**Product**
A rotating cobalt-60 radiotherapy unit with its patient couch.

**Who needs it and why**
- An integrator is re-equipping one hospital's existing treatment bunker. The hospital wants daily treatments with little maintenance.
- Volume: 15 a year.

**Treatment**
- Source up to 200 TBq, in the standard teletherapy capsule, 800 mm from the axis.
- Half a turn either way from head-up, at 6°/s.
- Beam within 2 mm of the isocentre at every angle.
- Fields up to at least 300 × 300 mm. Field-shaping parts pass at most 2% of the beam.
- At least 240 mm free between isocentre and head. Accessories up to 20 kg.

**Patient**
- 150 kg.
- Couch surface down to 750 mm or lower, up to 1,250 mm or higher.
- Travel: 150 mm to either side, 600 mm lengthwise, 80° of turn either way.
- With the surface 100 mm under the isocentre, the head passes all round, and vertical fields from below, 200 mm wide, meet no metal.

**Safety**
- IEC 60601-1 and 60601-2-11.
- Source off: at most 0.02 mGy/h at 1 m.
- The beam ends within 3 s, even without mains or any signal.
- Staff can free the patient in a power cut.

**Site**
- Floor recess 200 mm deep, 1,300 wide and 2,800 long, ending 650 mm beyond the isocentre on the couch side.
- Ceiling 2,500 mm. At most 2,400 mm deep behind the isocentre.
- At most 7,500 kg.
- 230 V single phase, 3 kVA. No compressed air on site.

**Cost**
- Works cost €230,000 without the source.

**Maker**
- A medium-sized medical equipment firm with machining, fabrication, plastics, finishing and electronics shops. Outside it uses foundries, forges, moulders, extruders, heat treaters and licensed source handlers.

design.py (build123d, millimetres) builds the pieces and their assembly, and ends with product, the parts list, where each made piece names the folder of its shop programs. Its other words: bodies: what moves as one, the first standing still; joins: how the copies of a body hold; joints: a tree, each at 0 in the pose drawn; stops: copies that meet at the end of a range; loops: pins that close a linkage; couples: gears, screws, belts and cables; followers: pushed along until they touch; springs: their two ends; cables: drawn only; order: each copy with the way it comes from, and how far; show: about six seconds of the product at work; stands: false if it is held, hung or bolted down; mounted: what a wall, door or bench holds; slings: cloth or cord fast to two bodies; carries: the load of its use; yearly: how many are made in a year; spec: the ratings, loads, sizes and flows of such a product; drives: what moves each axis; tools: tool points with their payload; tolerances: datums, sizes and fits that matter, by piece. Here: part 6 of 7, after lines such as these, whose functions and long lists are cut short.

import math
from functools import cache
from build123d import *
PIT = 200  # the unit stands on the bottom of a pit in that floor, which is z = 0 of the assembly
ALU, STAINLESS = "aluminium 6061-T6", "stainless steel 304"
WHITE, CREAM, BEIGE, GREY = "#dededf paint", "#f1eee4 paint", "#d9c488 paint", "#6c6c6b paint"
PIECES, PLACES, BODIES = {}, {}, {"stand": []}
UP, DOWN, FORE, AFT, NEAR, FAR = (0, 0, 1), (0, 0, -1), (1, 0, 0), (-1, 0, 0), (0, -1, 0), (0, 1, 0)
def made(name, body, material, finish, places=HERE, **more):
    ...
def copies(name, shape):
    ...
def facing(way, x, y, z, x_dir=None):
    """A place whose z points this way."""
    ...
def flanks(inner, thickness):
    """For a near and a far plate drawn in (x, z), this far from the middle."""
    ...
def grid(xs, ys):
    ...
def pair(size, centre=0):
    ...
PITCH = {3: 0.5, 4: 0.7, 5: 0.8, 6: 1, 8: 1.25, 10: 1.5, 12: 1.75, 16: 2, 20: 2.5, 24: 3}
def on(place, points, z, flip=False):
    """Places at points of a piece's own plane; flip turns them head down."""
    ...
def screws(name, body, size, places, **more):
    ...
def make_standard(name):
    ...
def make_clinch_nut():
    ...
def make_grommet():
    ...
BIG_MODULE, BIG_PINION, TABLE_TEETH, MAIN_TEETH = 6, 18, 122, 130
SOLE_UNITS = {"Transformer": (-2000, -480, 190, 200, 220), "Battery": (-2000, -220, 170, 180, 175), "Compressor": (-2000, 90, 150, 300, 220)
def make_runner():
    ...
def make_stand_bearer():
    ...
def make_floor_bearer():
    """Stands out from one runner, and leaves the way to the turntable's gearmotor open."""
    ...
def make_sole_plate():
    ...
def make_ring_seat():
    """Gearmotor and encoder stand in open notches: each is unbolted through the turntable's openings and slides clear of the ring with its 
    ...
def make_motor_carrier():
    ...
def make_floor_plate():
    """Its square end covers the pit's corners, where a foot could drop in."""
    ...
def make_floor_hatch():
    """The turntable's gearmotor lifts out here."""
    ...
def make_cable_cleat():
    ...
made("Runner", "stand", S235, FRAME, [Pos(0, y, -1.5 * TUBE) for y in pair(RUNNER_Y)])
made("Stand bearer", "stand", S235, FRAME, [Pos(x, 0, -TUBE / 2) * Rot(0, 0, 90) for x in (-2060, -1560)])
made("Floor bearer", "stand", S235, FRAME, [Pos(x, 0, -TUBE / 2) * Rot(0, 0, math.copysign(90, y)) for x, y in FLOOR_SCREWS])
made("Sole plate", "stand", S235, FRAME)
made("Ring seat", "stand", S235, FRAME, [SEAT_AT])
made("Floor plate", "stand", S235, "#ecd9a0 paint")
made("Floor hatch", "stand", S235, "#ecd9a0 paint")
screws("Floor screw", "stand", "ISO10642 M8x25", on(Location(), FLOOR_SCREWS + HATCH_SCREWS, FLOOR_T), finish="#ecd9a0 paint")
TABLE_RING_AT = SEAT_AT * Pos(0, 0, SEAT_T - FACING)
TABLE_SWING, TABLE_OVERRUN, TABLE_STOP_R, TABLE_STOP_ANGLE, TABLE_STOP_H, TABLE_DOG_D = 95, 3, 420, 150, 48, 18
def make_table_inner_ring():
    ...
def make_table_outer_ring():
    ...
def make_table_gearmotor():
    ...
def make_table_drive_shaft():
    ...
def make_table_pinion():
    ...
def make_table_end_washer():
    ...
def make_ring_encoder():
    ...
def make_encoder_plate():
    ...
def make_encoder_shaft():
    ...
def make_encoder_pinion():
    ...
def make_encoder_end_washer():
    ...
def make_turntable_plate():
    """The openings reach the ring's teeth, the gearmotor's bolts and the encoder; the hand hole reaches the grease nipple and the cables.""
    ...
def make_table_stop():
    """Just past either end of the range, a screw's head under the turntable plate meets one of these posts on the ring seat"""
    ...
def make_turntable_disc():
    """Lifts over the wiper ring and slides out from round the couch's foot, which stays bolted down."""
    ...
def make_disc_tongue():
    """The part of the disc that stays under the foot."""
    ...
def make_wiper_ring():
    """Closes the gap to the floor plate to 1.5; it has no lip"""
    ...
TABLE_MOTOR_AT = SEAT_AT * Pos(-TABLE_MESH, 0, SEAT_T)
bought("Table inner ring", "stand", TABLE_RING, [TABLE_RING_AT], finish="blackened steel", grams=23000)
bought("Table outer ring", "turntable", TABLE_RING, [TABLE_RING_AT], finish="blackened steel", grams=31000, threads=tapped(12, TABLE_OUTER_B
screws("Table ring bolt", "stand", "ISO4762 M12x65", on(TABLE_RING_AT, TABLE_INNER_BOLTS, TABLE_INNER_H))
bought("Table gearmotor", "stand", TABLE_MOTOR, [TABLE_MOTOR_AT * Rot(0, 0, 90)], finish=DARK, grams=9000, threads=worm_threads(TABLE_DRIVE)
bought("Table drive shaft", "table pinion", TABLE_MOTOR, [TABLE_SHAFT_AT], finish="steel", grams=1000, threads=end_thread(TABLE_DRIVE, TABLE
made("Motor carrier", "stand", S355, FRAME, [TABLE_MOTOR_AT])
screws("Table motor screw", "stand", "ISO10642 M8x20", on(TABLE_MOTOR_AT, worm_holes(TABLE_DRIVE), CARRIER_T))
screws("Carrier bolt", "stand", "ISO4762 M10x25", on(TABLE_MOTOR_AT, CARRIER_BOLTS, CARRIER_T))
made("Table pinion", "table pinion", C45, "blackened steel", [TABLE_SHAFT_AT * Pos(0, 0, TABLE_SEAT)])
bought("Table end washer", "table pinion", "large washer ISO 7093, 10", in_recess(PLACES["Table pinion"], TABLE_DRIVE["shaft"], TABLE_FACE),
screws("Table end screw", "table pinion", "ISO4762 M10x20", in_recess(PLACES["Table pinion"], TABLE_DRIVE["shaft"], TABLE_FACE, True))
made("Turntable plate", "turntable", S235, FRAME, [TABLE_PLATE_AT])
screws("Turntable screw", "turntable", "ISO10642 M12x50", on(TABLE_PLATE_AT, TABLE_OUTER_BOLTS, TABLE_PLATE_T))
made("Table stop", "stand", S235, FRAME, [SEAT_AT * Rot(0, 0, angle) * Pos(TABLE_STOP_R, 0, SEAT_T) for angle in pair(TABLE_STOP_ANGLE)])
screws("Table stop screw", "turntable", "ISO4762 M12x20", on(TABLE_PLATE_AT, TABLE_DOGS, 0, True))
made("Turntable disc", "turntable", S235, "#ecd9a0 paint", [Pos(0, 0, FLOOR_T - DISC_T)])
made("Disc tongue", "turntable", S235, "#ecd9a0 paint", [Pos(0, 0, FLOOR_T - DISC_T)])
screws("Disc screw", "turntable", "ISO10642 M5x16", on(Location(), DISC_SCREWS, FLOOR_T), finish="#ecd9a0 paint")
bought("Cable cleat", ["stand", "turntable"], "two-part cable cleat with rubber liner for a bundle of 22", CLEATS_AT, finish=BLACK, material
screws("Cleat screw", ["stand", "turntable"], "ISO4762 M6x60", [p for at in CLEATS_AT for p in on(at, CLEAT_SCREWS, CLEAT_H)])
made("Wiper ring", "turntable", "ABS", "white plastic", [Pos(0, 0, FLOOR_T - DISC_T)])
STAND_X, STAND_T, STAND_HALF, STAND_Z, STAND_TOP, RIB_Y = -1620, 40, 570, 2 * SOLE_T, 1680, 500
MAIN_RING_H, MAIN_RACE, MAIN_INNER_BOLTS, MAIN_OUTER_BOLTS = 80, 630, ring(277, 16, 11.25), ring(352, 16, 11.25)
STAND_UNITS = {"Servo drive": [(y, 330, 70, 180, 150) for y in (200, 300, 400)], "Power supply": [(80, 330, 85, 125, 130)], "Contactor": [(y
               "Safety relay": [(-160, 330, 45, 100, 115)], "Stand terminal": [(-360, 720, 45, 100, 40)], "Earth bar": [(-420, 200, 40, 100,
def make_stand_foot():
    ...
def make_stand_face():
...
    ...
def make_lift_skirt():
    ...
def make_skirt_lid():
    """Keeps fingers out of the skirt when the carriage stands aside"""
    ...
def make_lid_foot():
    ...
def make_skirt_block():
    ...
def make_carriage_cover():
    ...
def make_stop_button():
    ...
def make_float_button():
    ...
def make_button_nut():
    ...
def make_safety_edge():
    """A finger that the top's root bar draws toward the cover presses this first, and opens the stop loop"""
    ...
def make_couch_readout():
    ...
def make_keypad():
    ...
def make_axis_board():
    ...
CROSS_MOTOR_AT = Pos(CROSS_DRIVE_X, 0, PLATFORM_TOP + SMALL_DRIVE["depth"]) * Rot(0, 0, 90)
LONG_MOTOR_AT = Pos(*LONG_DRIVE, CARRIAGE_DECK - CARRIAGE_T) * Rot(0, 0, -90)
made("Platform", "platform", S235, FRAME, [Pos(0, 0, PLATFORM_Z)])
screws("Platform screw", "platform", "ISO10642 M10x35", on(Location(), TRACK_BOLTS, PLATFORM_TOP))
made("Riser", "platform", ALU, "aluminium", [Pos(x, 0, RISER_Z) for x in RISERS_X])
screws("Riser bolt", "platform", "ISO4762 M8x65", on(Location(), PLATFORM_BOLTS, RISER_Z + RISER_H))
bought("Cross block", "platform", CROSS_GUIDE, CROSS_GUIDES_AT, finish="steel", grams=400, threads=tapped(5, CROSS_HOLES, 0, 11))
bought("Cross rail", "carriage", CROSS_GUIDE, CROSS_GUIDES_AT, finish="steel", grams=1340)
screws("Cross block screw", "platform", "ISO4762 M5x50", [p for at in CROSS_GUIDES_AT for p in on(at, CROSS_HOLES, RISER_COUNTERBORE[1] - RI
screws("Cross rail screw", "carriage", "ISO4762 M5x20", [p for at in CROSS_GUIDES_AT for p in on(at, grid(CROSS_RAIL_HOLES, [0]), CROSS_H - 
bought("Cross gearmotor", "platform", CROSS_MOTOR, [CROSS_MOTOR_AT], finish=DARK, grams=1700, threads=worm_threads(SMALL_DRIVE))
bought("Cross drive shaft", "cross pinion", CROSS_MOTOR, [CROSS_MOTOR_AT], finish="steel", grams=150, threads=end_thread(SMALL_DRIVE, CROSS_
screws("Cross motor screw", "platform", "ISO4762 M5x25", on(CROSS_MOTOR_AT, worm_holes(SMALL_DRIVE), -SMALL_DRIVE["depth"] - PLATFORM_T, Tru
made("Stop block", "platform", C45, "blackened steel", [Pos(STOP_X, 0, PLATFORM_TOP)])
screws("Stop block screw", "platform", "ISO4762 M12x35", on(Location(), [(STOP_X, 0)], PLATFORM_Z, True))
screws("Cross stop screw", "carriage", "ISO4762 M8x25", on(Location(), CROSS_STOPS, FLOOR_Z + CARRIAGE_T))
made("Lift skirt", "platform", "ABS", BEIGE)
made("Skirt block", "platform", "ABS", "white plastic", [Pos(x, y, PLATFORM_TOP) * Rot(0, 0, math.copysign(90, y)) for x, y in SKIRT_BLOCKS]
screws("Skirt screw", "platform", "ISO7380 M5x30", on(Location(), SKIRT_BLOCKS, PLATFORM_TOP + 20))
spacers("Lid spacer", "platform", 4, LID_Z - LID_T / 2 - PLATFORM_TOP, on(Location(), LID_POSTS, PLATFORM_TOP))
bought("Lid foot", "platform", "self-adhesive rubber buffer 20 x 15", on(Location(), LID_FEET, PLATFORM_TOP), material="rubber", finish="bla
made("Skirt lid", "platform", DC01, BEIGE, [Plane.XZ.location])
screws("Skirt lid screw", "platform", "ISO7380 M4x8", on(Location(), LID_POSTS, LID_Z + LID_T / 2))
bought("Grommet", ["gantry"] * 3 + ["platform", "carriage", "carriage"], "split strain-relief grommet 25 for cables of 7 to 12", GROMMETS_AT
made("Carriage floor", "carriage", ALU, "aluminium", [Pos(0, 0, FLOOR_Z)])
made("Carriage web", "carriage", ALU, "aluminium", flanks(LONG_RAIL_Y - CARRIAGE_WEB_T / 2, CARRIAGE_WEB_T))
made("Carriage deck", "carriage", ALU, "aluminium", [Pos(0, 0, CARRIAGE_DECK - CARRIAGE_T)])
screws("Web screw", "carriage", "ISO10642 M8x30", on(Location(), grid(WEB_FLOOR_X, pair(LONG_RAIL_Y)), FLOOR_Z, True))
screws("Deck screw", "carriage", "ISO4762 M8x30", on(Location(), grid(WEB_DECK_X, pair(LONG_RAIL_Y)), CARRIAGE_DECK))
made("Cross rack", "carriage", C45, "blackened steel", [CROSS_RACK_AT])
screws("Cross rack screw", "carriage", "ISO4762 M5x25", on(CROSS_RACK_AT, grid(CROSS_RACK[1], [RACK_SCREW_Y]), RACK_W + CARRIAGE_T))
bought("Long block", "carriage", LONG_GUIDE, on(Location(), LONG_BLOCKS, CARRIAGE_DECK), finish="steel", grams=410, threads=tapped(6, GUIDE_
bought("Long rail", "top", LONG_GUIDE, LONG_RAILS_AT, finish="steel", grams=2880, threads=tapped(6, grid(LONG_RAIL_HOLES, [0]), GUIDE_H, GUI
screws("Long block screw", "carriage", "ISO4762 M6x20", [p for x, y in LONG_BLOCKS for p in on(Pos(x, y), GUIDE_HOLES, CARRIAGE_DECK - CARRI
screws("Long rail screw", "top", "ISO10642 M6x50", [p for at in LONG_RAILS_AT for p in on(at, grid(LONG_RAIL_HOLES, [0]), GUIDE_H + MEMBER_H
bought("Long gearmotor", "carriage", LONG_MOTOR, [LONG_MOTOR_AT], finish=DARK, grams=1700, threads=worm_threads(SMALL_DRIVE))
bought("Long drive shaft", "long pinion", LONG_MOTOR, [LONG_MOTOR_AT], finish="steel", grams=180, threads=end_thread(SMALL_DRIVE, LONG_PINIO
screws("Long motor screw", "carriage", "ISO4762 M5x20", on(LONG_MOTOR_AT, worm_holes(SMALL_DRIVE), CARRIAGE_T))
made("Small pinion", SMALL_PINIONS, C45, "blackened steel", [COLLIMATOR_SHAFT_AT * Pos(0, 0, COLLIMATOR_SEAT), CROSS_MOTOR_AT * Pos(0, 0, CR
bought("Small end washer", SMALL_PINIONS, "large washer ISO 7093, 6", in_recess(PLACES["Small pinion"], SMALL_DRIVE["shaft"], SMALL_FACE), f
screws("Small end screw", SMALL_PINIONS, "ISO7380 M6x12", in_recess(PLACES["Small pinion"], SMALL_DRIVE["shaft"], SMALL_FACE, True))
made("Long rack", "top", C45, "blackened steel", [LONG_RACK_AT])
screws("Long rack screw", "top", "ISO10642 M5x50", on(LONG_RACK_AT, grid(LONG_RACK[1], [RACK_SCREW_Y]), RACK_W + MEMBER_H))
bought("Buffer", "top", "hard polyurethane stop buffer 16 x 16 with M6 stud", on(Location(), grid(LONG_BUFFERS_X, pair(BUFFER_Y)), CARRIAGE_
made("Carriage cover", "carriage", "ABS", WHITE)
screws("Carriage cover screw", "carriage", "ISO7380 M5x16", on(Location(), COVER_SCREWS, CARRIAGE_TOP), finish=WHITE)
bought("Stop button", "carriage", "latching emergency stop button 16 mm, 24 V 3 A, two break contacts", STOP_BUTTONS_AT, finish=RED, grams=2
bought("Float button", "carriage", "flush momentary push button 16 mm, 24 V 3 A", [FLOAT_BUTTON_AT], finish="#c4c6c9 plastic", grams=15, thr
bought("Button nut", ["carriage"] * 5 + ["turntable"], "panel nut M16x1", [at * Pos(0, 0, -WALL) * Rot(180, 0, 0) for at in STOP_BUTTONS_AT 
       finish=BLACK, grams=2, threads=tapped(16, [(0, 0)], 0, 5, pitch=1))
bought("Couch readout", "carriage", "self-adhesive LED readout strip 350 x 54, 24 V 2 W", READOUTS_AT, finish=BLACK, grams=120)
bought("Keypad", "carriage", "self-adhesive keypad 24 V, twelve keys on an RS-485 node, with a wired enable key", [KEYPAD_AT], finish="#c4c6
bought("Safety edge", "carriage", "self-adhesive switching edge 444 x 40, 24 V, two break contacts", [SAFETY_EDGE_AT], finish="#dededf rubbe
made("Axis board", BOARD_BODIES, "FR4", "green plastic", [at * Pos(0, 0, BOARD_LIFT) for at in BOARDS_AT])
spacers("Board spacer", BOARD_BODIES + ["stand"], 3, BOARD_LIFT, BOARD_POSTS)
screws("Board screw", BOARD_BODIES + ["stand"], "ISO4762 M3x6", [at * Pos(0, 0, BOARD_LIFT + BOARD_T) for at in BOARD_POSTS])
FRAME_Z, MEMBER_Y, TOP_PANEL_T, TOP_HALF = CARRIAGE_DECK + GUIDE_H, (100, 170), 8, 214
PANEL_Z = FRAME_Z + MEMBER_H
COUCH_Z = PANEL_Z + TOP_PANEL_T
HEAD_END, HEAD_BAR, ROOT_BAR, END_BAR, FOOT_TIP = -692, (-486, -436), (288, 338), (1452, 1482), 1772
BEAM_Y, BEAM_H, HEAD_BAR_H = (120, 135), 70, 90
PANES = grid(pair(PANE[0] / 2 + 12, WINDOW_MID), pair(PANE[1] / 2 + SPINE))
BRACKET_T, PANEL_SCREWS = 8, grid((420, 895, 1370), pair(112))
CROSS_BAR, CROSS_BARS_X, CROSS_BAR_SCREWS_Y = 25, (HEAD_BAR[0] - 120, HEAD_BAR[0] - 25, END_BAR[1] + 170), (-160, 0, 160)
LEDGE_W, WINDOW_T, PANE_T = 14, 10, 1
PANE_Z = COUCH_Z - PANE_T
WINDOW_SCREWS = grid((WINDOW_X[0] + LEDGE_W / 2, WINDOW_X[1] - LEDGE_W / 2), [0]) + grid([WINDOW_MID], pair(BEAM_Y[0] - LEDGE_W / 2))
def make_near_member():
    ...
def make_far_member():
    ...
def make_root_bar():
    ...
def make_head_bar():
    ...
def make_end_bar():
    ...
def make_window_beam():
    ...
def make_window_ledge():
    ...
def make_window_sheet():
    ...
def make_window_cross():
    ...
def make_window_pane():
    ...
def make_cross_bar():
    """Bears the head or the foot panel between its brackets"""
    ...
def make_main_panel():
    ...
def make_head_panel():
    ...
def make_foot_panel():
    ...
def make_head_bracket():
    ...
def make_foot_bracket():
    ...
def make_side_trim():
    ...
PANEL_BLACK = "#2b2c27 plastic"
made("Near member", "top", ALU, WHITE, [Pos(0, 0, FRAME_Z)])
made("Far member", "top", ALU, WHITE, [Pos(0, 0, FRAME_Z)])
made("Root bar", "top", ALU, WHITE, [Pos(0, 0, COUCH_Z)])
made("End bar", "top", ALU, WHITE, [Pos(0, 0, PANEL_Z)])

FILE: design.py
made("Head bar", "top", ALU, WHITE, [Pos(0, 0, COUCH_Z)])
made("Window beam", "top", ALU, WHITE, [Pos(0, y, COUCH_Z) for y in pair(sum(BEAM_Y) / 2)])
made("Window ledge", "top", ALU, WHITE, [Pos(0, 0, PANE_Z - WINDOW_T - TOP_PANEL_T)])
made("Head bracket", "top", ALU, WHITE, [Pos(HEAD_BAR[0], 0, PANEL_Z) * Rot(0, 0, 180) * at for at in flanks(TOP_HALF - 14, BRACKET_T)])
made("Foot bracket", "top", ALU, WHITE, [Pos(END_BAR[1], 0, PANEL_Z) * at for at in flanks(TOP_HALF - 14, BRACKET_T)])
made("Cross bar", "top", ALU, WHITE, [Pos(x, 0, PANEL_Z) for x in CROSS_BARS_X])
made("Window sheet", "top", "phenolic laminate", PANEL_BLACK, [Pos(0, 0, PANE_Z - WINDOW_T)])
made("Window cross", "top", "phenolic laminate", WHITE, [Pos(0, 0, PANE_Z)])
screws("Window screw", "top", "ISO10642 M4x16", on(Location(), WINDOW_SCREWS, PANE_Z), finish=WHITE)
made("Window pane", "top", "phenolic laminate", PANEL_BLACK, on(Location(), PANES, PANE_Z))
made("Main panel", "top", "phenolic laminate", PANEL_BLACK, [Pos(0, 0, PANEL_Z)])
screws("Panel screw", "top", "ISO10642 M5x20", on(Location(), PANEL_SCREWS + grid(CROSS_BARS_X, CROSS_BAR_SCREWS_Y), COUCH_Z))
made("Head panel", "top", "phenolic laminate", PANEL_BLACK, [Pos(0, 0, PANEL_Z)])
made("Foot panel", "top", "phenolic laminate", PANEL_BLACK, [Pos(0, 0, PANEL_Z)])
made("Side trim", "top", "aluminium 6063-T6", BEIGE, [Pos((ROOT_BAR[1] + END_BAR[0]) / 2, 0, FRAME_Z) * turn for turn in QUARTERS[:2]])

if __name__ == "__main__":
    assembly = Compound(children=[
        *copies("Runner", make_runner()),  # Runner
        *copies("Stand bearer", make_stand_bearer()),  # Stand bearer
        *copies("Floor bearer", make_floor_bearer()),  # Floor bearer
        *copies("Sole plate", make_sole_plate()),  # Sole plate
        *copies("Ring seat", make_ring_seat()),  # Ring seat
        *copies("Floor plate", make_floor_plate()),  # Floor plate
        *copies("Floor hatch", make_floor_hatch()),  # Floor hatch
        *copies("Floor screw", make_standard("Floor screw")),  # Floor screw
        *copies("Table inner ring", make_table_inner_ring()),  # Table inner ring
        *copies("Table outer ring", make_table_outer_ring()),  # Table outer ring
        *copies("Table ring bolt", make_standard("Table ring bolt")),  # Table ring bolt
        *copies("Table gearmotor", make_table_gearmotor()),  # Table gearmotor
        *copies("Table drive shaft", make_table_drive_shaft()),  # Table drive shaft
        *copies("Motor carrier", make_motor_carrier()),  # Motor carrier
        *copies("Table motor screw", make_standard("Table motor screw")),  # Table motor screw
        *copies("Carrier bolt", make_standard("Carrier bolt")),  # Carrier bolt
        *copies("Table pinion", make_table_pinion()),  # Table pinion
        *copies("Table end washer", make_table_end_washer()),  # Table end washer
        *copies("Table end screw", make_standard("Table end screw")),  # Table end screw
        *copies("Turntable plate", make_turntable_plate()),  # Turntable plate
        *copies("Turntable screw", make_standard("Turntable screw")),  # Turntable screw
        *copies("Table stop", make_table_stop()),  # Table stop
        *copies("Table stop screw", make_standard("Table stop screw")),  # Table stop screw
        *copies("Turntable disc", make_turntable_disc()),  # Turntable disc
        *copies("Disc tongue", make_disc_tongue()),  # Disc tongue
        *copies("Disc screw", make_standard("Disc screw")),  # Disc screw
        *copies("Cable cleat", make_cable_cleat()),  # Cable cleat
        *copies("Cleat screw", make_standard("Cleat screw")),  # Cleat screw
        *copies("Wiper ring", make_wiper_ring()),  # Wiper ring
        *copies("Stand foot", make_stand_foot()),  # Stand foot
        *copies("Stand face", make_stand_face()),  # Stand face
        *copies("Stand rib", make_stand_rib()),  # Stand rib
        *copies("Stand bolt", make_standard("Stand bolt")),  # Stand bolt
        *copies("Stand dowel", make_standard("Stand dowel")),  # Stand dowel
        *copies("Main inner ring", make_main_inner_ring()),  # Main inner ring
        *copies("Main outer ring", make_main_outer_ring()),  # Main outer ring
        *copies("Main ring bolt", make_standard("Main ring bolt")),  # Main ring bolt
        *copies("Gantry gearmotor", make_gantry_gearmotor()),  # Gantry gearmotor
        *copies("Gantry drive shaft", make_gantry_drive_shaft()),  # Gantry drive shaft
        *copies("Gantry motor screw", make_standard("Gantry motor screw")),  # Gantry motor screw
        *copies("Gantry pinion", make_gantry_pinion()),  # Gantry pinion
        *copies("Gantry end washer", make_gantry_end_washer()),  # Gantry end washer
        *copies("Gantry end screw", make_standard("Gantry end screw")),  # Gantry end screw
        *copies("Encoder plate", make_encoder_plate()),  # Encoder plate
        *copies("Encoder plate screw", make_standard("Encoder plate screw")),  # Encoder plate screw
        *copies("Ring encoder", make_ring_encoder()),  # Ring encoder
        *copies("Encoder shaft", make_encoder_shaft()),  # Encoder shaft
        *copies("Encoder pinion", make_encoder_pinion()),  # Encoder pinion
        *copies("Encoder end washer", make_encoder_end_washer()),  # Encoder end washer
        *copies("Encoder end screw", make_standard("Encoder end screw")),  # Encoder end screw
        *copies("Table encoder screw", make_standard("Table encoder screw")),  # Table encoder screw
        *copies("Gantry encoder screw", make_standard("Gantry encoder screw")),  # Gantry encoder screw
        *copies("Limit sensor", make_limit_sensor()),  # Limit sensor
        *copies("Limit shaft", make_limit_shaft()),  # Limit shaft
        *copies("Tie post", make_standard("Tie post")),  # Tie post
        *copies("Servo drive", make_servo_drive()),  # Servo drive
        *copies("Power supply", make_power_supply()),  # Power supply
        *copies("Contactor", make_contactor()),  # Contactor
        *copies("Safety relay", make_safety_relay()),  # Safety relay
        *copies("Stand terminal", make_stand_terminal()),  # Stand terminal
        *copies("Earth bar", make_earth_bar()),  # Earth bar
        *copies("Transformer", make_transformer()),  # Transformer
        *copies("Battery", make_battery()),  # Battery
        *copies("Compressor", make_compressor()),  # Compressor
        *copies("Air receiver", make_air_receiver()),  # Air receiver
        *copies("Switchgear screw", make_standard("Switchgear screw")),  # Switchgear screw
        *copies("Supply screw", make_standard("Supply screw")),  # Supply screw
        *copies("Interlock board", make_interlock_board()),  # Interlock board
        *copies("Partition spacer", make_standard("Partition spacer")),  # Partition spacer
        *copies("Near partition", make_near_partition()),  # Near partition
        *copies("Far partition", make_far_partition()),  # Far partition
        *copies("Partition screw", make_standard("Partition screw")),  # Partition screw
        *copies("Partition cap", make_partition_cap()),  # Partition cap
        *copies("Partition back", make_partition_back()),  # Partition back
        *copies("Wing screw", make_standard("Wing screw")),  # Wing screw
        *copies("White plate", make_white_plate()),  # White plate
        *copies("Plate block", make_plate_block()),  # Plate block
        *copies("Plate screw", make_standard("Plate screw")),  # Plate screw
        *copies("Near cabinet side", make_near_cabinet_side()),  # Near cabinet side
        *copies("Far cabinet side", make_far_cabinet_side()),  # Far cabinet side
        *copies("Cabinet roof", make_cabinet_roof()),  # Cabinet roof
        *copies("Cabinet back", make_cabinet_back()),  # Cabinet back
        *copies("Cabinet screw", make_standard("Cabinet screw")),  # Cabinet screw
        *copies("Door screw", make_standard("Door screw")),  # Door screw
        *copies("Clinch nut", make_clinch_nut()),  # Clinch nut
        *copies("Mains inlet", make_mains_inlet()),  # Mains inlet
        *copies("Main switch", make_main_switch()),  # Main switch
        *copies("Console socket", make_console_socket()),  # Console socket
        *copies("Socket screw", make_standard("Socket screw")),  # Socket screw
        *copies("Earth stud", make_earth_stud()),  # Earth stud
        *copies("Earth lug", make_earth_lug()),  # Earth lug
        *copies("Earth nut", make_earth_nut()),  # Earth nut
        *copies("Earth screw", make_standard("Earth screw")),  # Earth screw
        *copies("Edge grommet", make_edge_grommet()),  # Edge grommet
        *copies("Ring flange", make_ring_flange()),  # Ring flange
        *copies("Drum tube", make_drum_tube()),  # Drum tube
        *copies("Hub flange", make_hub_flange()),  # Hub flange
        *copies("Tail tube", make_tail_tube()),  # Tail tube
        *copies("Tail flange", make_tail_flange()),  # Tail flange
        *copies("Drum bolt", make_standard("Drum bolt")),  # Drum bolt
        *copies("Winding cassette", make_winding_cassette()),  # Winding cassette
        *copies("Cassette sleeve", make_cassette_sleeve()),  # Cassette sleeve
        *copies("Cassette screw", make_standard("Cassette screw")),  # Cassette screw
        *copies("Tail plate", make_tail_plate()),  # Tail plate
        *copies("Tail bolt", make_standard("Tail bolt")),  # Tail bolt
        *copies("Tail stud", make_tail_stud()),  # Tail stud
        *copies("Tail weight", make_tail_weight()),  # Tail weight
        *copies("Tail nut", make_tail_nut()),  # Tail nut
        *copies("Arm back", make_arm_back()),  # Arm back
        *copies("Arm side", make_arm_side()),  # Arm side
        *copies("Front web", make_front_web()),  # Front web
        *copies("Roof web", make_roof_web()),  # Roof web
        *copies("Arm flange", make_arm_flange()),  # Arm flange
        *copies("Hub bolt", make_standard("Hub bolt")),  # Hub bolt
        *copies("Case back", make_case_back()),  # Case back
        *copies("Case side", make_case_side()),  # Case side
        *copies("Case front", make_case_front()),  # Case front
        *copies("Counterweight lead", make_counterweight_lead()),  # Counterweight lead
        *copies("Case side screw", make_standard("Case side screw")),  # Case side screw
        *copies("Case screw", make_standard("Case screw")),  # Case screw
        *copies("Trim weight", make_trim_weight()),  # Trim weight
        *copies("Trim bolt", make_standard("Trim bolt")),  # Trim bolt
        *copies("Head sole", make_head_sole()),  # Head sole
        *copies("Primary collimator", make_primary_collimator()),  # Primary collimator
        *copies("Primary screw", make_standard("Primary screw")),  # Primary screw
        *copies("Head housing", make_head_housing()),  # Head housing
        *copies("Bulkhead", make_bulkhead()),  # Bulkhead
        *copies("Head nose", make_head_nose()),  # Head nose
        *copies("Guide tube", make_guide_tube()),  # Guide tube
        *copies("Guide collar", make_guide_collar()),  # Guide collar
        *copies("Collar screw", make_standard("Collar screw")),  # Collar screw
        *copies("Guide screw", make_guide_screw()),  # Guide screw
        *copies("Shield core", make_shield_core()),  # Shield core
        *copies("Core dowel", make_standard("Core dowel")),  # Core dowel
        *copies("Core screw", make_standard("Core screw")),  # Core screw
        *copies("Safe tube", make_safe_tube()),  # Safe tube
        *copies("Safe cap", make_safe_cap()),  # Safe cap
        *copies("Safe cap screw", make_standard("Safe cap screw")),  # Safe cap screw
        *copies("Head flange", make_head_flange()),  # Head flange
        *copies("Head nose screw", make_standard("Head nose screw")),  # Head nose screw
        *copies("Head lead", make_head_lead()),  # Head lead
        *copies("Head bolt", make_standard("Head bolt")),  # Head bolt
        *copies("Neck dowel", make_standard("Neck dowel")),  # Neck dowel
        *copies("Diamond dowel", make_diamond_dowel()),  # Diamond dowel
        *copies("Cylinder mount", make_cylinder_mount()),  # Cylinder mount
        *copies("Mount screw", make_standard("Mount screw")),  # Mount screw
        *copies("Air cylinder", make_air_cylinder()),  # Air cylinder
        *copies("Port restrictor", make_port_restrictor()),  # Port restrictor
        *copies("Piston rod", make_piston_rod()),  # Piston rod
        *copies("Cylinder screw", make_standard("Cylinder screw")),  # Cylinder screw
        *copies("Cylinder flange", make_cylinder_flange()),  # Cylinder flange
        *copies("Cylinder flange screw", make_standard("Cylinder flange screw")),  # Cylinder flange screw
        *copies("Source valve", make_source_valve()),  # Source valve
        *copies("Arm terminal", make_arm_terminal()),  # Arm terminal
        *copies("Valve screw", make_standard("Valve screw")),  # Valve screw
        *copies("Rod nut", make_rod_nut()),  # Rod nut
        *copies("Striker washer", make_striker_washer()),  # Striker washer
        *copies("Rod clevis", make_rod_clevis()),  # Rod clevis
        *copies("Clevis pin", make_clevis_pin()),  # Clevis pin
        *copies("Clevis clip", make_clevis_clip()),  # Clevis clip
        *copies("Source drawer", make_source_drawer()),  # Source drawer
        *copies("Wear ring", make_wear_ring()),  # Wear ring
        *copies("Source capsule", make_source_capsule()),  # Source capsule
        *copies("Capsule clip", make_capsule_clip()),  # Capsule clip
        *copies("Return spring", make_return_spring()),  # Return spring
        *copies("Drawer plug", make_drawer_plug()),  # Drawer plug
        *copies("Clocking pin", make_standard("Clocking pin")),  # Clocking pin
        *copies("Plug screw", make_standard("Plug screw")),  # Plug screw
        *copies("Indicator rod", make_indicator_rod()),  # Indicator rod
        *copies("Indicator finger", make_indicator_finger()),  # Indicator finger
        *copies("Indicator spring", make_indicator_spring()),  # Indicator spring
        *copies("Indicator collar", make_indicator_collar()),  # Indicator collar
        *copies("Indicator screw", make_standard("Indicator screw")),  # Indicator screw
        *copies("Collimator inner ring", make_collimator_inner_ring()),  # Collimator inner ring
        *copies("Collimator outer ring", make_collimator_outer_ring()),  # Collimator outer ring
        *copies("Collimator ring bolt", make_standard("Collimator ring bolt")),  # Collimator ring bolt
        *copies("Collimator gearmotor", make_collimator_gearmotor()),  # Collimator gearmotor
        *copies("Collimator drive shaft", make_collimator_drive_shaft()),  # Collimator drive shaft
        *copies("Collimator motor screw", make_standard("Collimator motor screw")),  # Collimator motor screw
        *copies("Collimator plate", make_collimator_plate()),  # Collimator plate
        *copies("Collimator plate screw", make_standard("Collimator plate screw")),  # Collimator plate screw
        *copies("End plate", make_end_plate()),  # End plate
        *copies("End plate screw", make_standard("End plate screw")),  # End plate screw
        *copies("Jaw rod", make_jaw_rod()),  # Jaw rod
        *copies("Rod screw", make_standard("Rod screw")),  # Rod screw
        *copies("Jaw", make_jaw()),  # Jaw
        *copies("Jaw bush", make_jaw_bush()),  # Jaw bush
        *copies("X hanger", make_x_hanger()),  # X hanger
        *copies("Y hanger", make_y_hanger()),  # Y hanger
        *copies("Hanger screw", make_standard("Hanger screw")),  # Hanger screw
        *copies("Jaw nut", make_jaw_nut()),  # Jaw nut
        *copies("Jaw nut screw", make_standard("Jaw nut screw")),  # Jaw nut screw
        *copies("Trimmer", make_trimmer()),  # Trimmer
        *copies("Trimmer screw", make_standard("Trimmer screw")),  # Trimmer screw
        *copies("Jaw gearmotor", make_jaw_gearmotor()),  # Jaw gearmotor
        *copies("Jaw lead screw", make_jaw_lead_screw()),  # Jaw lead screw
        *copies("Jaw motor screw", make_standard("Jaw motor screw")),  # Jaw motor screw
        *copies("Field lamp", make_field_lamp()),  # Field lamp
        *copies("Field mirror", make_field_mirror()),  # Field mirror
        *copies("Mirror screw", make_standard("Mirror screw")),  # Mirror screw
        *copies("Slip ring", make_slip_ring()),  # Slip ring
        *copies("Slip ring screw", make_standard("Slip ring screw")),  # Slip ring screw
        *copies("Brush block", make_brush_block()),  # Brush block
        *copies("Brush wire", make_brush_wire()),  # Brush wire
        *copies("Brush screw", make_standard("Brush screw")),  # Brush screw
        *copies("Small grommet", make_small_grommet()),  # Small grommet
        *copies("Lamp screw", make_standard("Lamp screw")),  # Lamp screw
        *copies("Face post", make_face_post()),  # Face post
        *copies("Post screw", make_standard("Post screw")),  # Post screw
        *copies("Collimator cover", make_collimator_cover()),  # Collimator cover
        *copies("Cross hair window", make_cross_hair_window()),  # Cross hair window
        *copies("Accessory rail", make_accessory_rail()),  # Accessory rail
        *copies("Tray plunger", make_tray_plunger()),  # Tray plunger
        *copies("Accessory rail screw", make_standard("Accessory rail screw")),  # Accessory rail screw
        *copies("Rail block", make_rail_block()),  # Rail block
        *copies("Rail block screw", make_standard("Rail block screw")),  # Rail block screw
        *copies("Rail tie", make_rail_tie()),  # Rail tie
        *copies("Rail tie screw", make_standard("Rail tie screw")),  # Rail tie screw
        *copies("Rail guard", make_rail_guard()),  # Rail guard
        *copies("Rim guard", make_rim_guard()),  # Rim guard
        *copies("Hood", make_hood()),  # Hood
        *copies("Hood screw", make_standard("Hood screw")),  # Hood screw
        *copies("Rear hood rib", make_rear_hood_rib()),  # Rear hood rib
        *copies("Front hood rib", make_front_hood_rib()),  # Front hood rib
        *copies("Rib screw", make_standard("Rib screw")),  # Rib screw
        *copies("Near band", make_near_band()),  # Near band
        *copies("Far band", make_far_band()),  # Far band
        *copies("Band pad", make_band_pad()),  # Band pad
        *copies("Band spacer", make_standard("Band spacer")),  # Band spacer
        *copies("Band screw", make_standard("Band screw")),  # Band screw
        *copies("Head bowl", make_head_bowl()),  # Head bowl
        *copies("Bowl spacer", make_standard("Bowl spacer")),  # Bowl spacer
        *copies("Bowl screw", make_standard("Bowl screw")),  # Bowl screw
        *copies("Pod", make_pod()),  # Pod
        *copies("Pod bridge", make_pod_bridge()),  # Pod bridge
        *copies("Pod screw", make_standard("Pod screw")),  # Pod screw
        *copies("Pod window", make_pod_window()),  # Pod window
        *copies("Distance projector", make_distance_projector()),  # Distance projector
        *copies("Projector bracket", make_projector_bracket()),  # Projector bracket
        *copies("Projector screw", make_standard("Projector screw")),  # Projector screw
        *copies("Bracket screw", make_standard("Bracket screw")),  # Bracket screw
        *copies("Front cover", make_front_cover()),  # Front cover
        *copies("Front spacer", make_standard("Front spacer")),  # Front spacer
        *copies("Front screw", make_standard("Front screw")),  # Front screw
        *copies("Cheek spacer", make_standard("Cheek spacer")),  # Cheek spacer
        *copies("Column band", make_column_band()),  # Column band
        *copies("Cheek strip", make_cheek_strip()),  # Cheek strip
        *copies("Column cheek", make_column_cheek()),  # Column cheek
        *copies("Cheek screw", make_standard("Cheek screw")),  # Cheek screw
        *copies("Counterweight shell", make_counterweight_shell()),  # Counterweight shell
        *copies("Low shell pad", make_low_shell_pad()),  # Low shell pad
        *copies("High shell pad", make_high_shell_pad()),  # High shell pad
        *copies("Low shell screw", make_standard("Low shell screw")),  # Low shell screw
        *copies("High shell screw", make_standard("High shell screw")),  # High shell screw
        *copies("Laser housing", make_laser_housing()),  # Laser housing
        *copies("Back pointer", make_back_pointer()),  # Back pointer
        *copies("Bezel spacer", make_standard("Bezel spacer")),  # Bezel spacer
        *copies("Display bezel", make_display_bezel()),  # Display bezel
        *copies("Bezel screw", make_standard("Bezel screw")),  # Bezel screw
        *copies("Hub display", make_hub_display()),  # Hub display
        *copies("Beam lamp", make_beam_lamp()),  # Beam lamp
        *copies("Hub laser", make_hub_laser()),  # Hub laser
        *copies("Fascia", make_fascia()),  # Fascia
        *copies("Lamp lens", make_lamp_lens()),  # Lamp lens
        *copies("Port trim", make_port_trim()),  # Port trim
        *copies("Foot pad", make_foot_pad()),  # Foot pad
        *copies("Foot sole", make_foot_sole()),  # Foot sole
        *copies("Foot flank", make_foot_flank()),  # Foot flank
        *copies("Foot heel", make_foot_heel()),  # Foot heel
        *copies("Heel plug", make_heel_plug()),  # Heel plug
        *copies("Lowering switch", make_lowering_switch()),  # Lowering switch
        *copies("Nose rib", make_nose_rib()),  # Nose rib
        *copies("Foot grommet", make_foot_grommet()),  # Foot grommet
        *copies("Bellows frame", make_bellows_frame()),  # Bellows frame
        *copies("Thrust plate", make_thrust_plate()),  # Thrust plate
        *copies("Thrust rib", make_thrust_rib()),  # Thrust rib
        *copies("Motor plate", make_motor_plate()),  # Motor plate
        *copies("Brake plate", make_brake_plate()),  # Brake plate
        *copies("Upright bolt", make_standard("Upright bolt")),  # Upright bolt
        *copies("Rest post", make_rest_post()),  # Rest post
        *copies("Foot bolt", make_standard("Foot bolt")),  # Foot bolt
        *copies("Lift gearmotor", make_lift_gearmotor()),  # Lift gearmotor
        *copies("Lift drive shaft", make_lift_drive_shaft()),  # Lift drive shaft
        *copies("Lift motor screw", make_standard("Lift motor screw")),  # Lift motor screw
        *copies("Screw brake", make_screw_brake()),  # Screw brake
        *copies("Brake hub", make_brake_hub()),  # Brake hub
        *copies("Brake screw", make_standard("Brake screw")),  # Brake screw
        *copies("Coupling hub", make_coupling_hub()),  # Coupling hub
        *copies("Coupling spider", make_coupling_spider()),  # Coupling spider
        *copies("Coupling screw", make_standard("Coupling screw")),  # Coupling screw
        *copies("Screw key", make_screw_key()),  # Screw key
        *copies("Thrust bearing", make_thrust_bearing()),  # Thrust bearing
        *copies("Thrust inner ring", make_thrust_inner_ring()),  # Thrust inner ring
        *copies("Thrust screw", make_standard("Thrust screw")),  # Thrust screw
        *copies("Lock nut", make_lock_nut()),  # Lock nut
        *copies("Ball screw", make_ball_screw()),  # Ball screw
        *copies("Ball nut", make_ball_nut()),  # Ball nut
        *copies("Crosshead", make_crosshead()),  # Crosshead
        *copies("Ball nut screw", make_standard("Ball nut screw")),  # Ball nut screw

        *copies("Foot cowl", make_foot_cowl()),  # Foot cowl
        *copies("Nose deck", make_nose_deck()),  # Nose deck
        *copies("Nose screw", make_standard("Nose screw")),  # Nose screw
        *copies("Cowl pad", make_cowl_pad()),  # Cowl pad
        *copies("Cowl screw", make_standard("Cowl screw")),  # Cowl screw
        *copies("Bellows", make_bellows()),  # Bellows
        *copies("Scissor link", make_scissor_link()),  # Scissor link
        *copies("Link bush", make_link_bush()),  # Link bush
        *copies("Lower track", make_lower_track()),  # Lower track
        *copies("Upper track", make_upper_track()),  # Upper track
        *copies("Long shaft", make_long_shaft()),  # Long shaft
        *copies("Short shaft", make_short_shaft()),  # Short shaft
        *copies("Inner top shaft", make_inner_top_shaft()),  # Inner top shaft
        *copies("Outer top shaft", make_outer_top_shaft()),  # Outer top shaft
        *copies("Inner middle shaft", make_inner_middle_shaft()),  # Inner middle shaft
        *copies("Outer middle shaft", make_outer_middle_shaft()),  # Outer middle shaft
        *copies("Link pin", make_standard("Link pin")),  # Link pin
        *copies("Link brace", make_link_brace()),  # Link brace
        *copies("Brace screw", make_standard("Brace screw")),  # Brace screw
        *copies("Brace dowel", make_standard("Brace dowel")),  # Brace dowel
        *copies("Trunnion", make_trunnion()),  # Trunnion
        *copies("Distance sleeve", make_distance_sleeve()),  # Distance sleeve
        *copies("Shim ring", make_shim_ring()),  # Shim ring
        *copies("Lower shoe", make_lower_shoe()),  # Lower shoe
        *copies("Upper shoe", make_upper_shoe()),  # Upper shoe
        *copies("Link screw", make_standard("Link screw")),  # Link screw
        *copies("Circlip", make_circlip()),  # Circlip
        *copies("Lower track bolt", make_standard("Lower track bolt")),  # Lower track bolt
        *copies("Track dowel", make_standard("Track dowel")),  # Track dowel
        *copies("Platform", make_platform()),  # Platform
        *copies("Platform screw", make_standard("Platform screw")),  # Platform screw
        *copies("Riser", make_riser()),  # Riser
        *copies("Riser bolt", make_standard("Riser bolt")),  # Riser bolt
        *copies("Cross block", make_cross_block()),  # Cross block
        *copies("Cross rail", make_cross_rail()),  # Cross rail
        *copies("Cross block screw", make_standard("Cross block screw")),  # Cross block screw
        *copies("Cross rail screw", make_standard("Cross rail screw")),  # Cross rail screw
        *copies("Cross gearmotor", make_cross_gearmotor()),  # Cross gearmotor
        *copies("Cross drive shaft", make_cross_drive_shaft()),  # Cross drive shaft
        *copies("Cross motor screw", make_standard("Cross motor screw")),  # Cross motor screw
        *copies("Stop block", make_stop_block()),  # Stop block
        *copies("Stop block screw", make_standard("Stop block screw")),  # Stop block screw
        *copies("Cross stop screw", make_standard("Cross stop screw")),  # Cross stop screw
        *copies("Lift skirt", make_lift_skirt()),  # Lift skirt
        *copies("Skirt block", make_skirt_block()),  # Skirt block
        *copies("Skirt screw", make_standard("Skirt screw")),  # Skirt screw
        *copies("Lid spacer", make_standard("Lid spacer")),  # Lid spacer
        *copies("Lid foot", make_lid_foot()),  # Lid foot
        *copies("Skirt lid", make_skirt_lid()),  # Skirt lid
        *copies("Skirt lid screw", make_standard("Skirt lid screw")),  # Skirt lid screw
        *copies("Grommet", make_grommet()),  # Grommet
        *copies("Carriage floor", make_carriage_floor()),  # Carriage floor
        *copies("Carriage web", make_carriage_web()),  # Carriage web
        *copies("Carriage deck", make_carriage_deck()),  # Carriage deck
        *copies("Web screw", make_standard("Web screw")),  # Web screw
        *copies("Deck screw", make_standard("Deck screw")),  # Deck screw
        *copies("Cross rack", make_cross_rack()),  # Cross rack
        *copies("Cross rack screw", make_standard("Cross rack screw")),  # Cross rack screw
        *copies("Long block", make_long_block()),  # Long block
        *copies("Long rail", make_long_rail()),  # Long rail
        *copies("Long block screw", make_standard("Long block screw")),  # Long block screw
        *copies("Long rail screw", make_standard("Long rail screw")),  # Long rail screw
        *copies("Long gearmotor", make_long_gearmotor()),  # Long gearmotor
        *copies("Long drive shaft", make_long_drive_shaft()),  # Long drive shaft
        *copies("Long motor screw", make_standard("Long motor screw")),  # Long motor screw
        *copies("Small pinion", make_small_pinion()),  # Small pinion
        *copies("Small end washer", make_small_end_washer()),  # Small end washer
        *copies("Small end screw", make_standard("Small end screw")),  # Small end screw
        *copies("Long rack", make_long_rack()),  # Long rack
        *copies("Long rack screw", make_standard("Long rack screw")),  # Long rack screw
        *copies("Buffer", make_buffer()),  # Buffer
        *copies("Carriage cover", make_carriage_cover()),  # Carriage cover
        *copies("Carriage cover screw", make_standard("Carriage cover screw")),  # Carriage cover screw
        *copies("Stop button", make_stop_button()),  # Stop button
        *copies("Float button", make_float_button()),  # Float button
        *copies("Button nut", make_button_nut()),  # Button nut
        *copies("Couch readout", make_couch_readout()),  # Couch readout
        *copies("Keypad", make_keypad()),  # Keypad
        *copies("Safety edge", make_safety_edge()),  # Safety edge
        *copies("Axis board", make_axis_board()),  # Axis board
        *copies("Board spacer", make_standard("Board spacer")),  # Board spacer
        *copies("Board screw", make_standard("Board screw")),  # Board screw
        *copies("Near member", make_near_member()),  # Near member
        *copies("Far member", make_far_member()),  # Far member
        *copies("Root bar", make_root_bar()),  # Root bar
        *copies("End bar", make_end_bar()),  # End bar
        *copies("Head bar", make_head_bar()),  # Head bar
        *copies("Window beam", make_window_beam()),  # Window beam
        *copies("Window ledge", make_window_ledge()),  # Window ledge
        *copies("Head bracket", make_head_bracket()),  # Head bracket
        *copies("Foot bracket", make_foot_bracket()),  # Foot bracket
        *copies("Cross bar", make_cross_bar()),  # Cross bar
        *copies("Window sheet", make_window_sheet()),  # Window sheet
        *copies("Window cross", make_window_cross()),  # Window cross
        *copies("Window screw", make_standard("Window screw")),  # Window screw
        *copies("Window pane", make_window_pane()),  # Window pane
        *copies("Main panel", make_main_panel()),  # Main panel
        *copies("Panel screw", make_standard("Panel screw")),  # Panel screw
        *copies("Head panel", make_head_panel()),  # Head panel
        *copies("Foot panel", make_foot_panel()),  # Foot panel
        *copies("Side trim", make_side_trim()),  # Side trim
    ])

# ---------------------------------------------------------------- Joins
def every(*names):
    """All copies of these pieces; a name with its number stands for that copy."""
    return [copy for name in names for copy in ([f"{name}-{k + 1}" for k in range(len(PLACES[name]))] if name in PLACES else [name])]


def joined(how, base, *others):
    return [[other, copy, how] for copy in every(base) for other in every(*others)]


def paired(how, first, second):
    """Each copy of the first to its own copy of the second."""
    first, second = every(*first), every(*second)
    return [[copy, second[k * len(second) // len(first)], how] for k, copy in enumerate(first)]


def inserts(sheet):
    """The clinch nuts and the earth stud of a panel."""
    return [f"{name}-{k}" for name, table in (("Clinch nut", CLINCH_NUTS), ("Earth stud", EARTH_STUDS)) for k, (owner, _) in enumerate(table, 1) if owner == sheet]


PANELS = list(dict(CLINCH_NUTS + EARTH_STUDS))
# The welds are MAG fillets in steel and TIG fillets in aluminium. All screws are set with medium threadlocker.
JOINS = [
    *joined("weld", "Runner", "Stand bearer", "Ring seat"), *paired("weld", ["Floor bearer"], ["Runner"] * 2), *joined("weld", "Sole plate", "Stand bearer"), *joined("weld", "Ring seat", "Table stop"),
    *joined("weld", "Stand foot", "Stand face", "Stand rib"), *joined("weld", "Stand face", "Stand rib"),
    *joined("weld", "Drum tube", "Ring flange", "Hub flange"), *joined("weld", "Tail tube", "Ring flange", "Tail flange"),
    *joined("weld", "Arm side", "Arm back", "Front web", "Roof web", "Arm flange"), *joined("weld", "Arm flange", "Front web", "Roof web"),
    *joined("weld", "Case front", "Case side"), *joined("weld", "Head housing", "Head sole"),
    *joined("weld", "Bulkhead", "Head sole", "Head housing", "Safe tube"), *joined("weld", "Safe tube", "Head flange"),
    *joined("weld", "Foot sole", "Foot flank", "Thrust plate", "Thrust rib", "Rest post", "Nose rib"), *joined("weld", "Thrust plate", "Thrust rib"), *joined("weld", "Foot flank", "Foot heel", "Bellows frame"),
    *joined("weld", "Root bar", "Near member", "Far member", "Window beam"), *joined("weld", "End bar", "Near member", "Far member", "Foot bracket"),
    *joined("weld", "Head bar", "Window beam", "Head bracket"), *joined("weld", "Window ledge", "Window beam"),
    *joined("weld", "Head bracket", "Cross bar-1", "Cross bar-2"), *joined("weld", "Foot bracket", "Cross bar-3"),
    *joined("glue", "Turntable plate", "Wiper ring"), *joined("glue", "Edge grommet", "Near partition", "Far partition"), *joined("glue", "White plate", "Plate block"),
    *paired("glue", ["Cowl pad"], ["Foot flank"]), *paired("glue", ["Low shell pad"], ["Case side"]), *paired("glue", ["High shell pad"], ["Case side"]),
    *paired("glue", ["Counterweight lead", "Head lead"], ["Case back", "Head sole"]),
    *joined("glue", "Hood", "Band pad", "Rear hood rib", "Front hood rib"), *paired("glue", ["Band pad"], ["Near band", "Far band"]),
    *joined("glue", "Brush block", "Brush wire"), *joined("glue", "Pod", "Pod bridge", "Pod window"), *joined("glue", "Laser housing", "Counterweight shell", "Back pointer"),
    *joined("glue", "Display bezel", "Hub display", "Beam lamp", "Hub laser", "Fascia", "Lamp lens"), *joined("glue", "Fascia", "Port trim"),
    *joined("glue", "Collimator cover", "Cross hair window", "Rim guard"), *paired("glue", ["Rail guard"], ["Accessory rail"]), *joined("glue", "Lift skirt", "Skirt block"),
    *paired("glue", ["Bellows"], ["Bellows frame", "Platform"]), [*every("Bellows"), "sew"], *joined("glue", "Carriage cover", "Couch readout", "Keypad", "Safety edge"),
    *joined("glue", "Window sheet", "Window cross", "Window pane"), *joined("glue", "Platform", "Lid foot"),
    *joined("glue", "Foot panel", "End bar"), *paired("glue", ["Side trim"], ["Far member", "Near member"]),
    *paired("press", ["Jaw bush"], ["Jaw"]), *paired("press", every("Link bush")[:16], ["Scissor link"]), *paired("press", every("Link bush")[16:], ["Lower track", "Upper track"]), *joined("press", "Crosshead", "Trunnion"),
    *paired("press", ["Grommet"], ["Tail tube"] * 3 + ["Platform"] + ["Carriage floor"] * 2), *paired("press", ["Small grommet"], ["Head sole", "Collimator plate"]),
    *paired("press", ["Foot grommet", "Heel plug"], ["Foot sole", "Foot heel"]), *joined("press", "Bulkhead", "Core dowel", "Diamond dowel-1"),
    *paired("press", ["Link pin"], ["Scissor link"]), *paired("press", ["Brace dowel"], [f"Scissor link-{k}" for k in (3, 4, 7, 8, 7, 8)]),
    *[join for sheet in PANELS for join in joined("press", sheet, *inserts(sheet))],
    *joined("press", "Sole plate", "Stand dowel"), *joined("press", "Arm flange", "Neck dowel", "Diamond dowel-2"), *joined("press", "Foot sole", "Track dowel"), *joined("press", "Drawer plug", "Clocking pin"),
    *joined("press", "Source drawer", "Wear ring"), *joined("snap", "Source drawer", "Capsule clip"), *joined("snap", "Clevis pin", "Clevis clip"),
    *paired("snap", every("Circlip")[:6], ["Long shaft", "Inner top shaft", "Outer top shaft"]), *paired("snap", every("Circlip")[6:8], ["Trunnion"]),
    *paired("snap", every("Circlip")[8:], ["Inner middle shaft", "Outer middle shaft", "Short shaft"]),
]


# ---------------------------------------------------------------- Joints and drives
def over_pit(x, y, z):
    return [round(v, 3) for v in (x, y, z + PIT)]


def spot(place, x=0, y=0, z=0):
    return [round(v, 3) for v in (place * Pos(x, y, z)).position]


def heading(place, way=UP):
    return [round(v, 6) + 0.0 for v in (place * Pos(*way)).position - place.position]


def joint(kind, name, base, place, span=None, moves=None):
    """A hinge or slide about the z of a place."""
    return {"name": name, "type": kind, "on": base, "moves": moves or name, "at": over_pit(*spot(place)), "axis": heading(place), **({"range": list(span)} if span else {})}


def couple(follower, driver, ratio, *between, **more):
    return {"follows": follower, "drive": driver, "ratio": ratio, "between": every(*between), **more}


def drive(name, by, rated, peak, speed, brake=True):
    return {"joint": name, "by": every(*by), "rated": rated, "peak": peak, "speed": speed, "brake": brake}


RACK_RATIO = math.degrees(1 / PINION_R)
SLIDER_RANGE, SHOES_Y = [slider_x(end) - SLIDER_X for end in LIFT_RANGE[::-1]], pair(TRACK_Y + LINK_T / 2)
JOINTS = [
    joint("hinge", "gantry", "stand", on_axis(STAND_X + MAIN_RING_H / 2), (-180, 180)),
    joint("hinge", "gantry pinion", "stand", MAIN_MOTOR_AT), joint("hinge", "gantry encoder", "stand", ENCODERS_AT[1]), joint("hinge", "gantry limit", "stand", ENCODERS_AT[2]),
    joint("slide", "drawer", "gantry", in_guide(-STROKE), (0, STROKE)), joint("slide", "indicator", "gantry", INDICATOR_SPRING_AT, (0, INDICATOR_TRAVEL)),
    joint("hinge", "collimator", "gantry", COLLIMATOR_RING_AT, (-180, 180)), joint("hinge", "collimator pinion", "gantry", COLLIMATOR_MOTOR_AT),
    *[joint("slide", jaw, "collimator", at * facing(FORE, JAW_LENGTH / 2, 0, level), (-JAW_OPEN, JAW_TRAVEL - JAW_OPEN)) for jaw, at, level in zip(JAWS, OPENED, JAW_LEVELS)],
    *[joint("hinge", jaw + " screw", "collimator", at) for jaw, at in zip(JAWS, JAW_MOTORS_AT)],
    joint("hinge", "turntable", "stand", TABLE_RING_AT, pair(TABLE_SWING)),
    joint("hinge", "table pinion", "stand", TABLE_MOTOR_AT), joint("hinge", "table encoder", "stand", ENCODERS_AT[0]),
    joint("slide", "lift", "turntable", Pos(PIVOT_X, 0, TOP_Z), LIFT_RANGE, "platform"),
    joint("hinge", "link A", "turntable", crosswise(PIVOT_X, PIVOT_Z)), joint("hinge", "link B", "link A", crosswise(*CENTRES[0])),
    joint("hinge", "link C", "link B", crosswise(PIVOT_X, MID_Z)), joint("hinge", "link D", "link C", crosswise(*CENTRES[1])),
    *[joint("slide", shoe, "platform", facing(FORE, SLIDER_X, y, TOP_Z), SLIDER_RANGE) for shoe, y in zip(SHOES, SHOES_Y)],
    joint("slide", "crosshead", "turntable", on_screw(SLIDER_X), SLIDER_RANGE),
    joint("hinge", "lift screw", "turntable", on_screw(THRUST_X)),
    joint("slide", "lateral", "platform", facing(FAR, CROSS_DRIVE_X, 0, FLOOR_Z), pair(LATERAL), "carriage"), joint("hinge", "cross pinion", "platform", CROSS_MOTOR_AT),
    joint("slide", "longitudinal", "carriage", on_axis(LONG_RAIL_MID, FRAME_Z), LENGTHWISE, "top"), joint("hinge", "long pinion", "carriage", LONG_MOTOR_AT),
]
LOOPS = [
    {"between": ["link D", "link A"], "at": over_pit(SLIDER_X, 0, MID_Z), "axis": NEAR},
    {"between": ["link D", "platform"], "at": over_pit(PIVOT_X, 0, TOP_Z), "axis": NEAR},
    {"between": ["link B", "crosshead"], "at": over_pit(SLIDER_X, 0, PIVOT_Z), "axis": NEAR},
    *[{"between": ["link C", shoe], "at": over_pit(SLIDER_X, y, TOP_Z), "axis": NEAR} for shoe, y in zip(SHOES, SHOES_Y)],
]
COUPLES = [
    couple("gantry pinion", "gantry", -MAIN_TEETH / BIG_PINION, "Gantry pinion", "Main outer ring"),
    couple("gantry encoder", "gantry", -MAIN_TEETH / BIG_PINION, "Encoder pinion-2", "Main outer ring"),
    couple("gantry limit", "gantry", -MAIN_TEETH / BIG_PINION, "Encoder pinion-3", "Main outer ring"),
    couple("table pinion", "turntable", -TABLE_TEETH / BIG_PINION, "Table pinion", "Table outer ring"),
    couple("table encoder", "turntable", -TABLE_TEETH / BIG_PINION, "Encoder pinion-1", "Table outer ring"),
    couple("collimator pinion", "collimator", -COLLIMATOR_TEETH / FINE_PINION, "Small pinion-1", "Collimator outer ring"),
    *[couple(jaw + " screw", jaw, 360 / PITCH[8], f"Jaw lead screw-{k}", f"Jaw nut-{k}") for k, jaw in enumerate(JAWS, 1)],
    couple("lift screw", "crosshead", -36, "Ball screw", "Ball nut", unit=True),
    couple("cross pinion", "lateral", RACK_RATIO, "Small pinion-2", "Cross rack"),
    couple("long pinion", "longitudinal", -RACK_RATIO, "Small pinion-3", "Long rack"),
]
STOPS = [{"joint": name, "at": at, "between": every(*between)} for name, at, *between in [
    ("drawer", 0, "Piston rod", "Air cylinder"), ("drawer", STROKE, "Source drawer", "Drawer plug"), ("indicator", INDICATOR_TRAVEL, "Indicator finger", "Cylinder mount"),
    *[(jaw, JAW_TRAVEL - JAW_OPEN, *between) for jaw, *between in zip(JAWS, every("X hanger", "Y hanger"), every("End plate"))],
    ("lift", LIFT_RANGE[0], "Platform", "Rest post-1"), ("lift", LIFT_RANGE[1], "Crosshead", "Thrust plate"),
    ("lateral", LATERAL, "Cross stop screw-1", "Stop block"), ("lateral", -LATERAL, "Cross stop screw-2", "Stop block"),
    ("longitudinal", LENGTHWISE[1], "Buffer-1", "Long block-1"), ("longitudinal", LENGTHWISE[0], "Buffer-3", "Long block-3")]]
SPRINGS = [{"copy": name + "-1", "from": [first, over_pit(*spot(PLACES[name][0]))], "to": [second, over_pit(*spot(PLACES[name][0], z=size["fitted_length"]))]}
           for name, size, first, second in (("Return spring", RETURN_SPRING, "drawer", "gantry"), ("Indicator spring", INDICATOR_SPRING, "gantry", "indicator"))]
# Collimator and jaws have no brake: their worms and lead screws lock themselves
DRIVES = [
    drive("gantry", ["Gantry gearmotor", "Gantry drive shaft"], 3900, 7800, 6),  # 4.8 N m x 200 x 130/18, 57% efficient
    drive("drawer", ["Air cylinder", "Piston rod"], 560, 620, 330, False),  # 40 bore at 5 bar, which only pushes
    drive("collimator", ["Collimator gearmotor", "Collimator drive shaft"], 60, 120, 6),  # 0.064 N m x 300 x 10, 32%
    *[drive(jaw, [f"Jaw gearmotor-{k}", f"Jaw lead screw-{k}"], 660, 1200, 3) for k, jaw in enumerate(JAWS, 1)],  # 0.5 N m on a lead of 1.25, 27%
    drive("turntable", ["Table gearmotor", "Table drive shaft"], 800, 1500, 3),  # 120 N m at the reducer x 122/18
    drive("lift", ["Lift gearmotor", "Lift drive shaft"], 4200, 5600, 25),  # at the lowest height: 90 N m on a lead of 10 pulls 51 kN; the torque limit falls with height from 120 to 20 N m, so that the peak is the same all the way
    drive("lateral", ["Cross gearmotor", "Cross drive shaft"], 320, 510, 40),  # 6.4 N m on a radius of 20; the peak is at 2.7 A
    drive("longitudinal", ["Long gearmotor", "Long drive shaft"], 320, 510, 40),
]


# ---------------------------------------------------------------- Order of assembly
def put(way, travel, *names):
    return [{"put": every(*names), "from": list(way), "travel": travel}]


def singly(way, travel, *names):
    return [step for copy in every(*names) for step in put(way, travel, copy)]


def led_in(name, *path):
    return [{"put": every(name), "path": [list(move) for move in path]}]


def swung_in(place, angle, *names):
    """Lowered askew, then turned home about its shaft."""
    return [{**step, "turn": {"at": over_pit(*spot(place)), "axis": list(UP), "angle": angle}} for step in put(UP, 450, *names)]


def axially(*names, travel=None, way=UP):
    """Screws, spacers and bushes come along their own axes; those that point alike go in one step."""
    steps = {}
    for copy in every(*names):
        name, _, number = copy.rpartition("-")
        steps.setdefault((name, *heading(PLACES[name][int(number) - 1], way)), []).append(copy)
    length = lambda name: float(PIECES[name]["bought"].rpartition("x")[2]) + 5
    return [{"put": group, "from": list(key[1:]), "travel": travel or length(key[0])} for key, group in steps.items()]


def from_sides(travel, *names):
    """Near and far copies by turns."""
    return [step for k, copy in enumerate(every(*names)) for step in put(FAR if k % 2 else NEAR, travel, copy)]


def from_beside(name, along, outward, upward):
    """Screws in a crowded place: from above, below or beside to their axes, and then along these."""
    moves = lambda at: [heading(at, (0, 0, along)), (0, math.copysign(outward, at.position.Y), 0), (0, 0, upward)]
    return [step for copy, at in zip(every(name), PLACES[name]) for step in led_in(copy, *filter(any, moves(at)))]


def aside(name, *steps):
    return [{"group": name, "steps": [step for some in steps for step in some]}]


def some(name, first, last=None):
    return every(name)[first - 1:last or first]


def fit_board(copy, k):
    return axially(*some("Board spacer", 4 * k - 3, 4 * k)) + axially(copy, travel=40) + axially(*some("Board screw", 4 * k - 3, 4 * k))


def by_hand_hole(copy, place, clear):
    """Into the arm through the rear hand hole of its far side."""
    (x, _, z), hole = spot(place, z=clear), HAND_HOLES[1]
    return led_in(copy, heading(place, (0, 0, clear)), (hole[0] - x, 0, hole[1] - z), (0, 500, 0))


def fit_pinion(k):
    return axially(f"Small pinion-{k}", f"Small end washer-{k}", f"Small end screw-{k}", travel=200)


def fitted_panel(sheet):
    earth = [copy.replace("stud", piece) for piece in ("lug", "nut") for copy in inserts(sheet) if "stud" in copy]
    return aside(sheet, put(UP, 100, sheet), axially(*inserts(sheet), *earth, travel=20))


BASE_ORDER = [
    put(UP, 300, "Runner"), put(UP, 300, "Stand bearer", "Floor bearer", "Ring seat"), put(UP, 300, "Sole plate", "Table stop"),
    put(NEAR, 100, "Cable cleat-1"), axially(*some("Cleat screw", 1, 2)),
    put(UP, 200, "Table inner ring", "Table outer ring"), axially("Table ring bolt"),
    aside("table encoder", put(UP, 100, "Ring encoder-1", "Encoder shaft-1"), put(UP, 100, "Encoder plate-1"), axially("Table encoder screw"), axially("Encoder pinion-1", "Encoder end washer-1", "Encoder end screw-1", travel=60)),
    led_in("@table encoder", (40, 0, 0), (0, 0, 300)), axially(*some("Encoder plate screw", 1, 2)),
    aside("turntable", put(UP, 100, "Turntable plate"), put(DOWN, 100, "Cable cleat-2"), axially(*some("Cleat screw", 3, 4), "Table stop screw")),
    put(UP, 200, "@turntable"), axially("Turntable screw"), singly(UP, 200, "Disc tongue", "Wiper ring"),
    aside("stand", singly(UP, 200, "Stand foot", "Stand face"), put(AFT, 400, "Stand rib")), put(UP, 300, "@stand"), axially("Stand bolt", "Stand dowel"),
    aside("drum", singly(FORE, 200, "Ring flange", "Drum tube", "Hub flange"), singly(AFT, 200, "Tail tube", "Tail flange"), axially(*some("Grommet", 1, 3), travel=40)),
    aside("main ring", put(FORE, 100, "Main inner ring", "Main outer ring"), put(FORE, 600, "@drum"), axially("Drum bolt")), put(FORE, 600, "@main ring"), axially("Main ring bolt"),
    *[led_in(copy, heading(at, (70, 70, 0)), (-600, 0, 0)) for copy, at in zip(every("Winding cassette"), PLACES["Winding cassette"])], axially("Cassette sleeve", travel=100), axially("Cassette screw", "Tie post"),
    put(AFT, 600, "Gantry gearmotor", "Gantry drive shaft"), axially("Gantry motor screw"), put(FORE, 300, *some("Encoder plate", 2, 3)), axially(*some("Encoder plate screw", 3, 6)),
    put(AFT, 600, "Ring encoder-2", "Encoder shaft-2"), put(AFT, 600, "Limit sensor", "Limit shaft"), axially("Gantry encoder screw"),
    put(FORE, 300, "Gantry pinion", *some("Encoder pinion", 2, 3)), axially("Gantry end washer", "Gantry end screw", *some("Encoder end washer", 2, 3), *some("Encoder end screw", 2, 3), travel=60),
    put(AFT, 600, *STAND_UNITS), axially("Switchgear screw"), fit_board("Interlock board", 5), put(AFT, 400, *SOLE_UNITS), axially("Supply screw", "Earth lug-7", "Earth screw-1", travel=20),
    axially("Partition spacer"),
    *[fitted_panel(sheet) for sheet in PANELS], from_sides(900, "@Near partition", "@Far partition"), axially("Partition screw", "Edge grommet", travel=40),
    aside("white plate", put(FORE, 100, "White plate"), put(AFT, 200, "Plate block")), put(FORE, 300, "@white plate"), axially("Plate screw"),
    put(UP, 200, "Floor plate"), axially(*some("Floor screw", 1, 4)),
]
GANTRY_ORDER = [
    aside("case", put(FORE, 100, "Case front"), from_sides(100, "Case side")),
    aside("counterweight", put(FORE, 100, "@case"), singly(AFT, 400, "Counterweight lead", "Case back"), axially("Case side screw")),
    aside("arm", singly(FORE, 100, "Arm back", "Arm side-1"), put(FAR, 600, "Front web", "Roof web"), put(FAR, 200, "Arm side-2"), put(FORE, 100, "Arm flange"),
          put(DOWN, 800, "Trim weight"), axially("Trim bolt"), put(DOWN, 800, "@counterweight"), axially("Case screw")),
    put(FORE, 600, "@arm"), axially("Hub bolt", travel=400), put(FORE, 35, "Neck dowel", "Diamond dowel-2"),
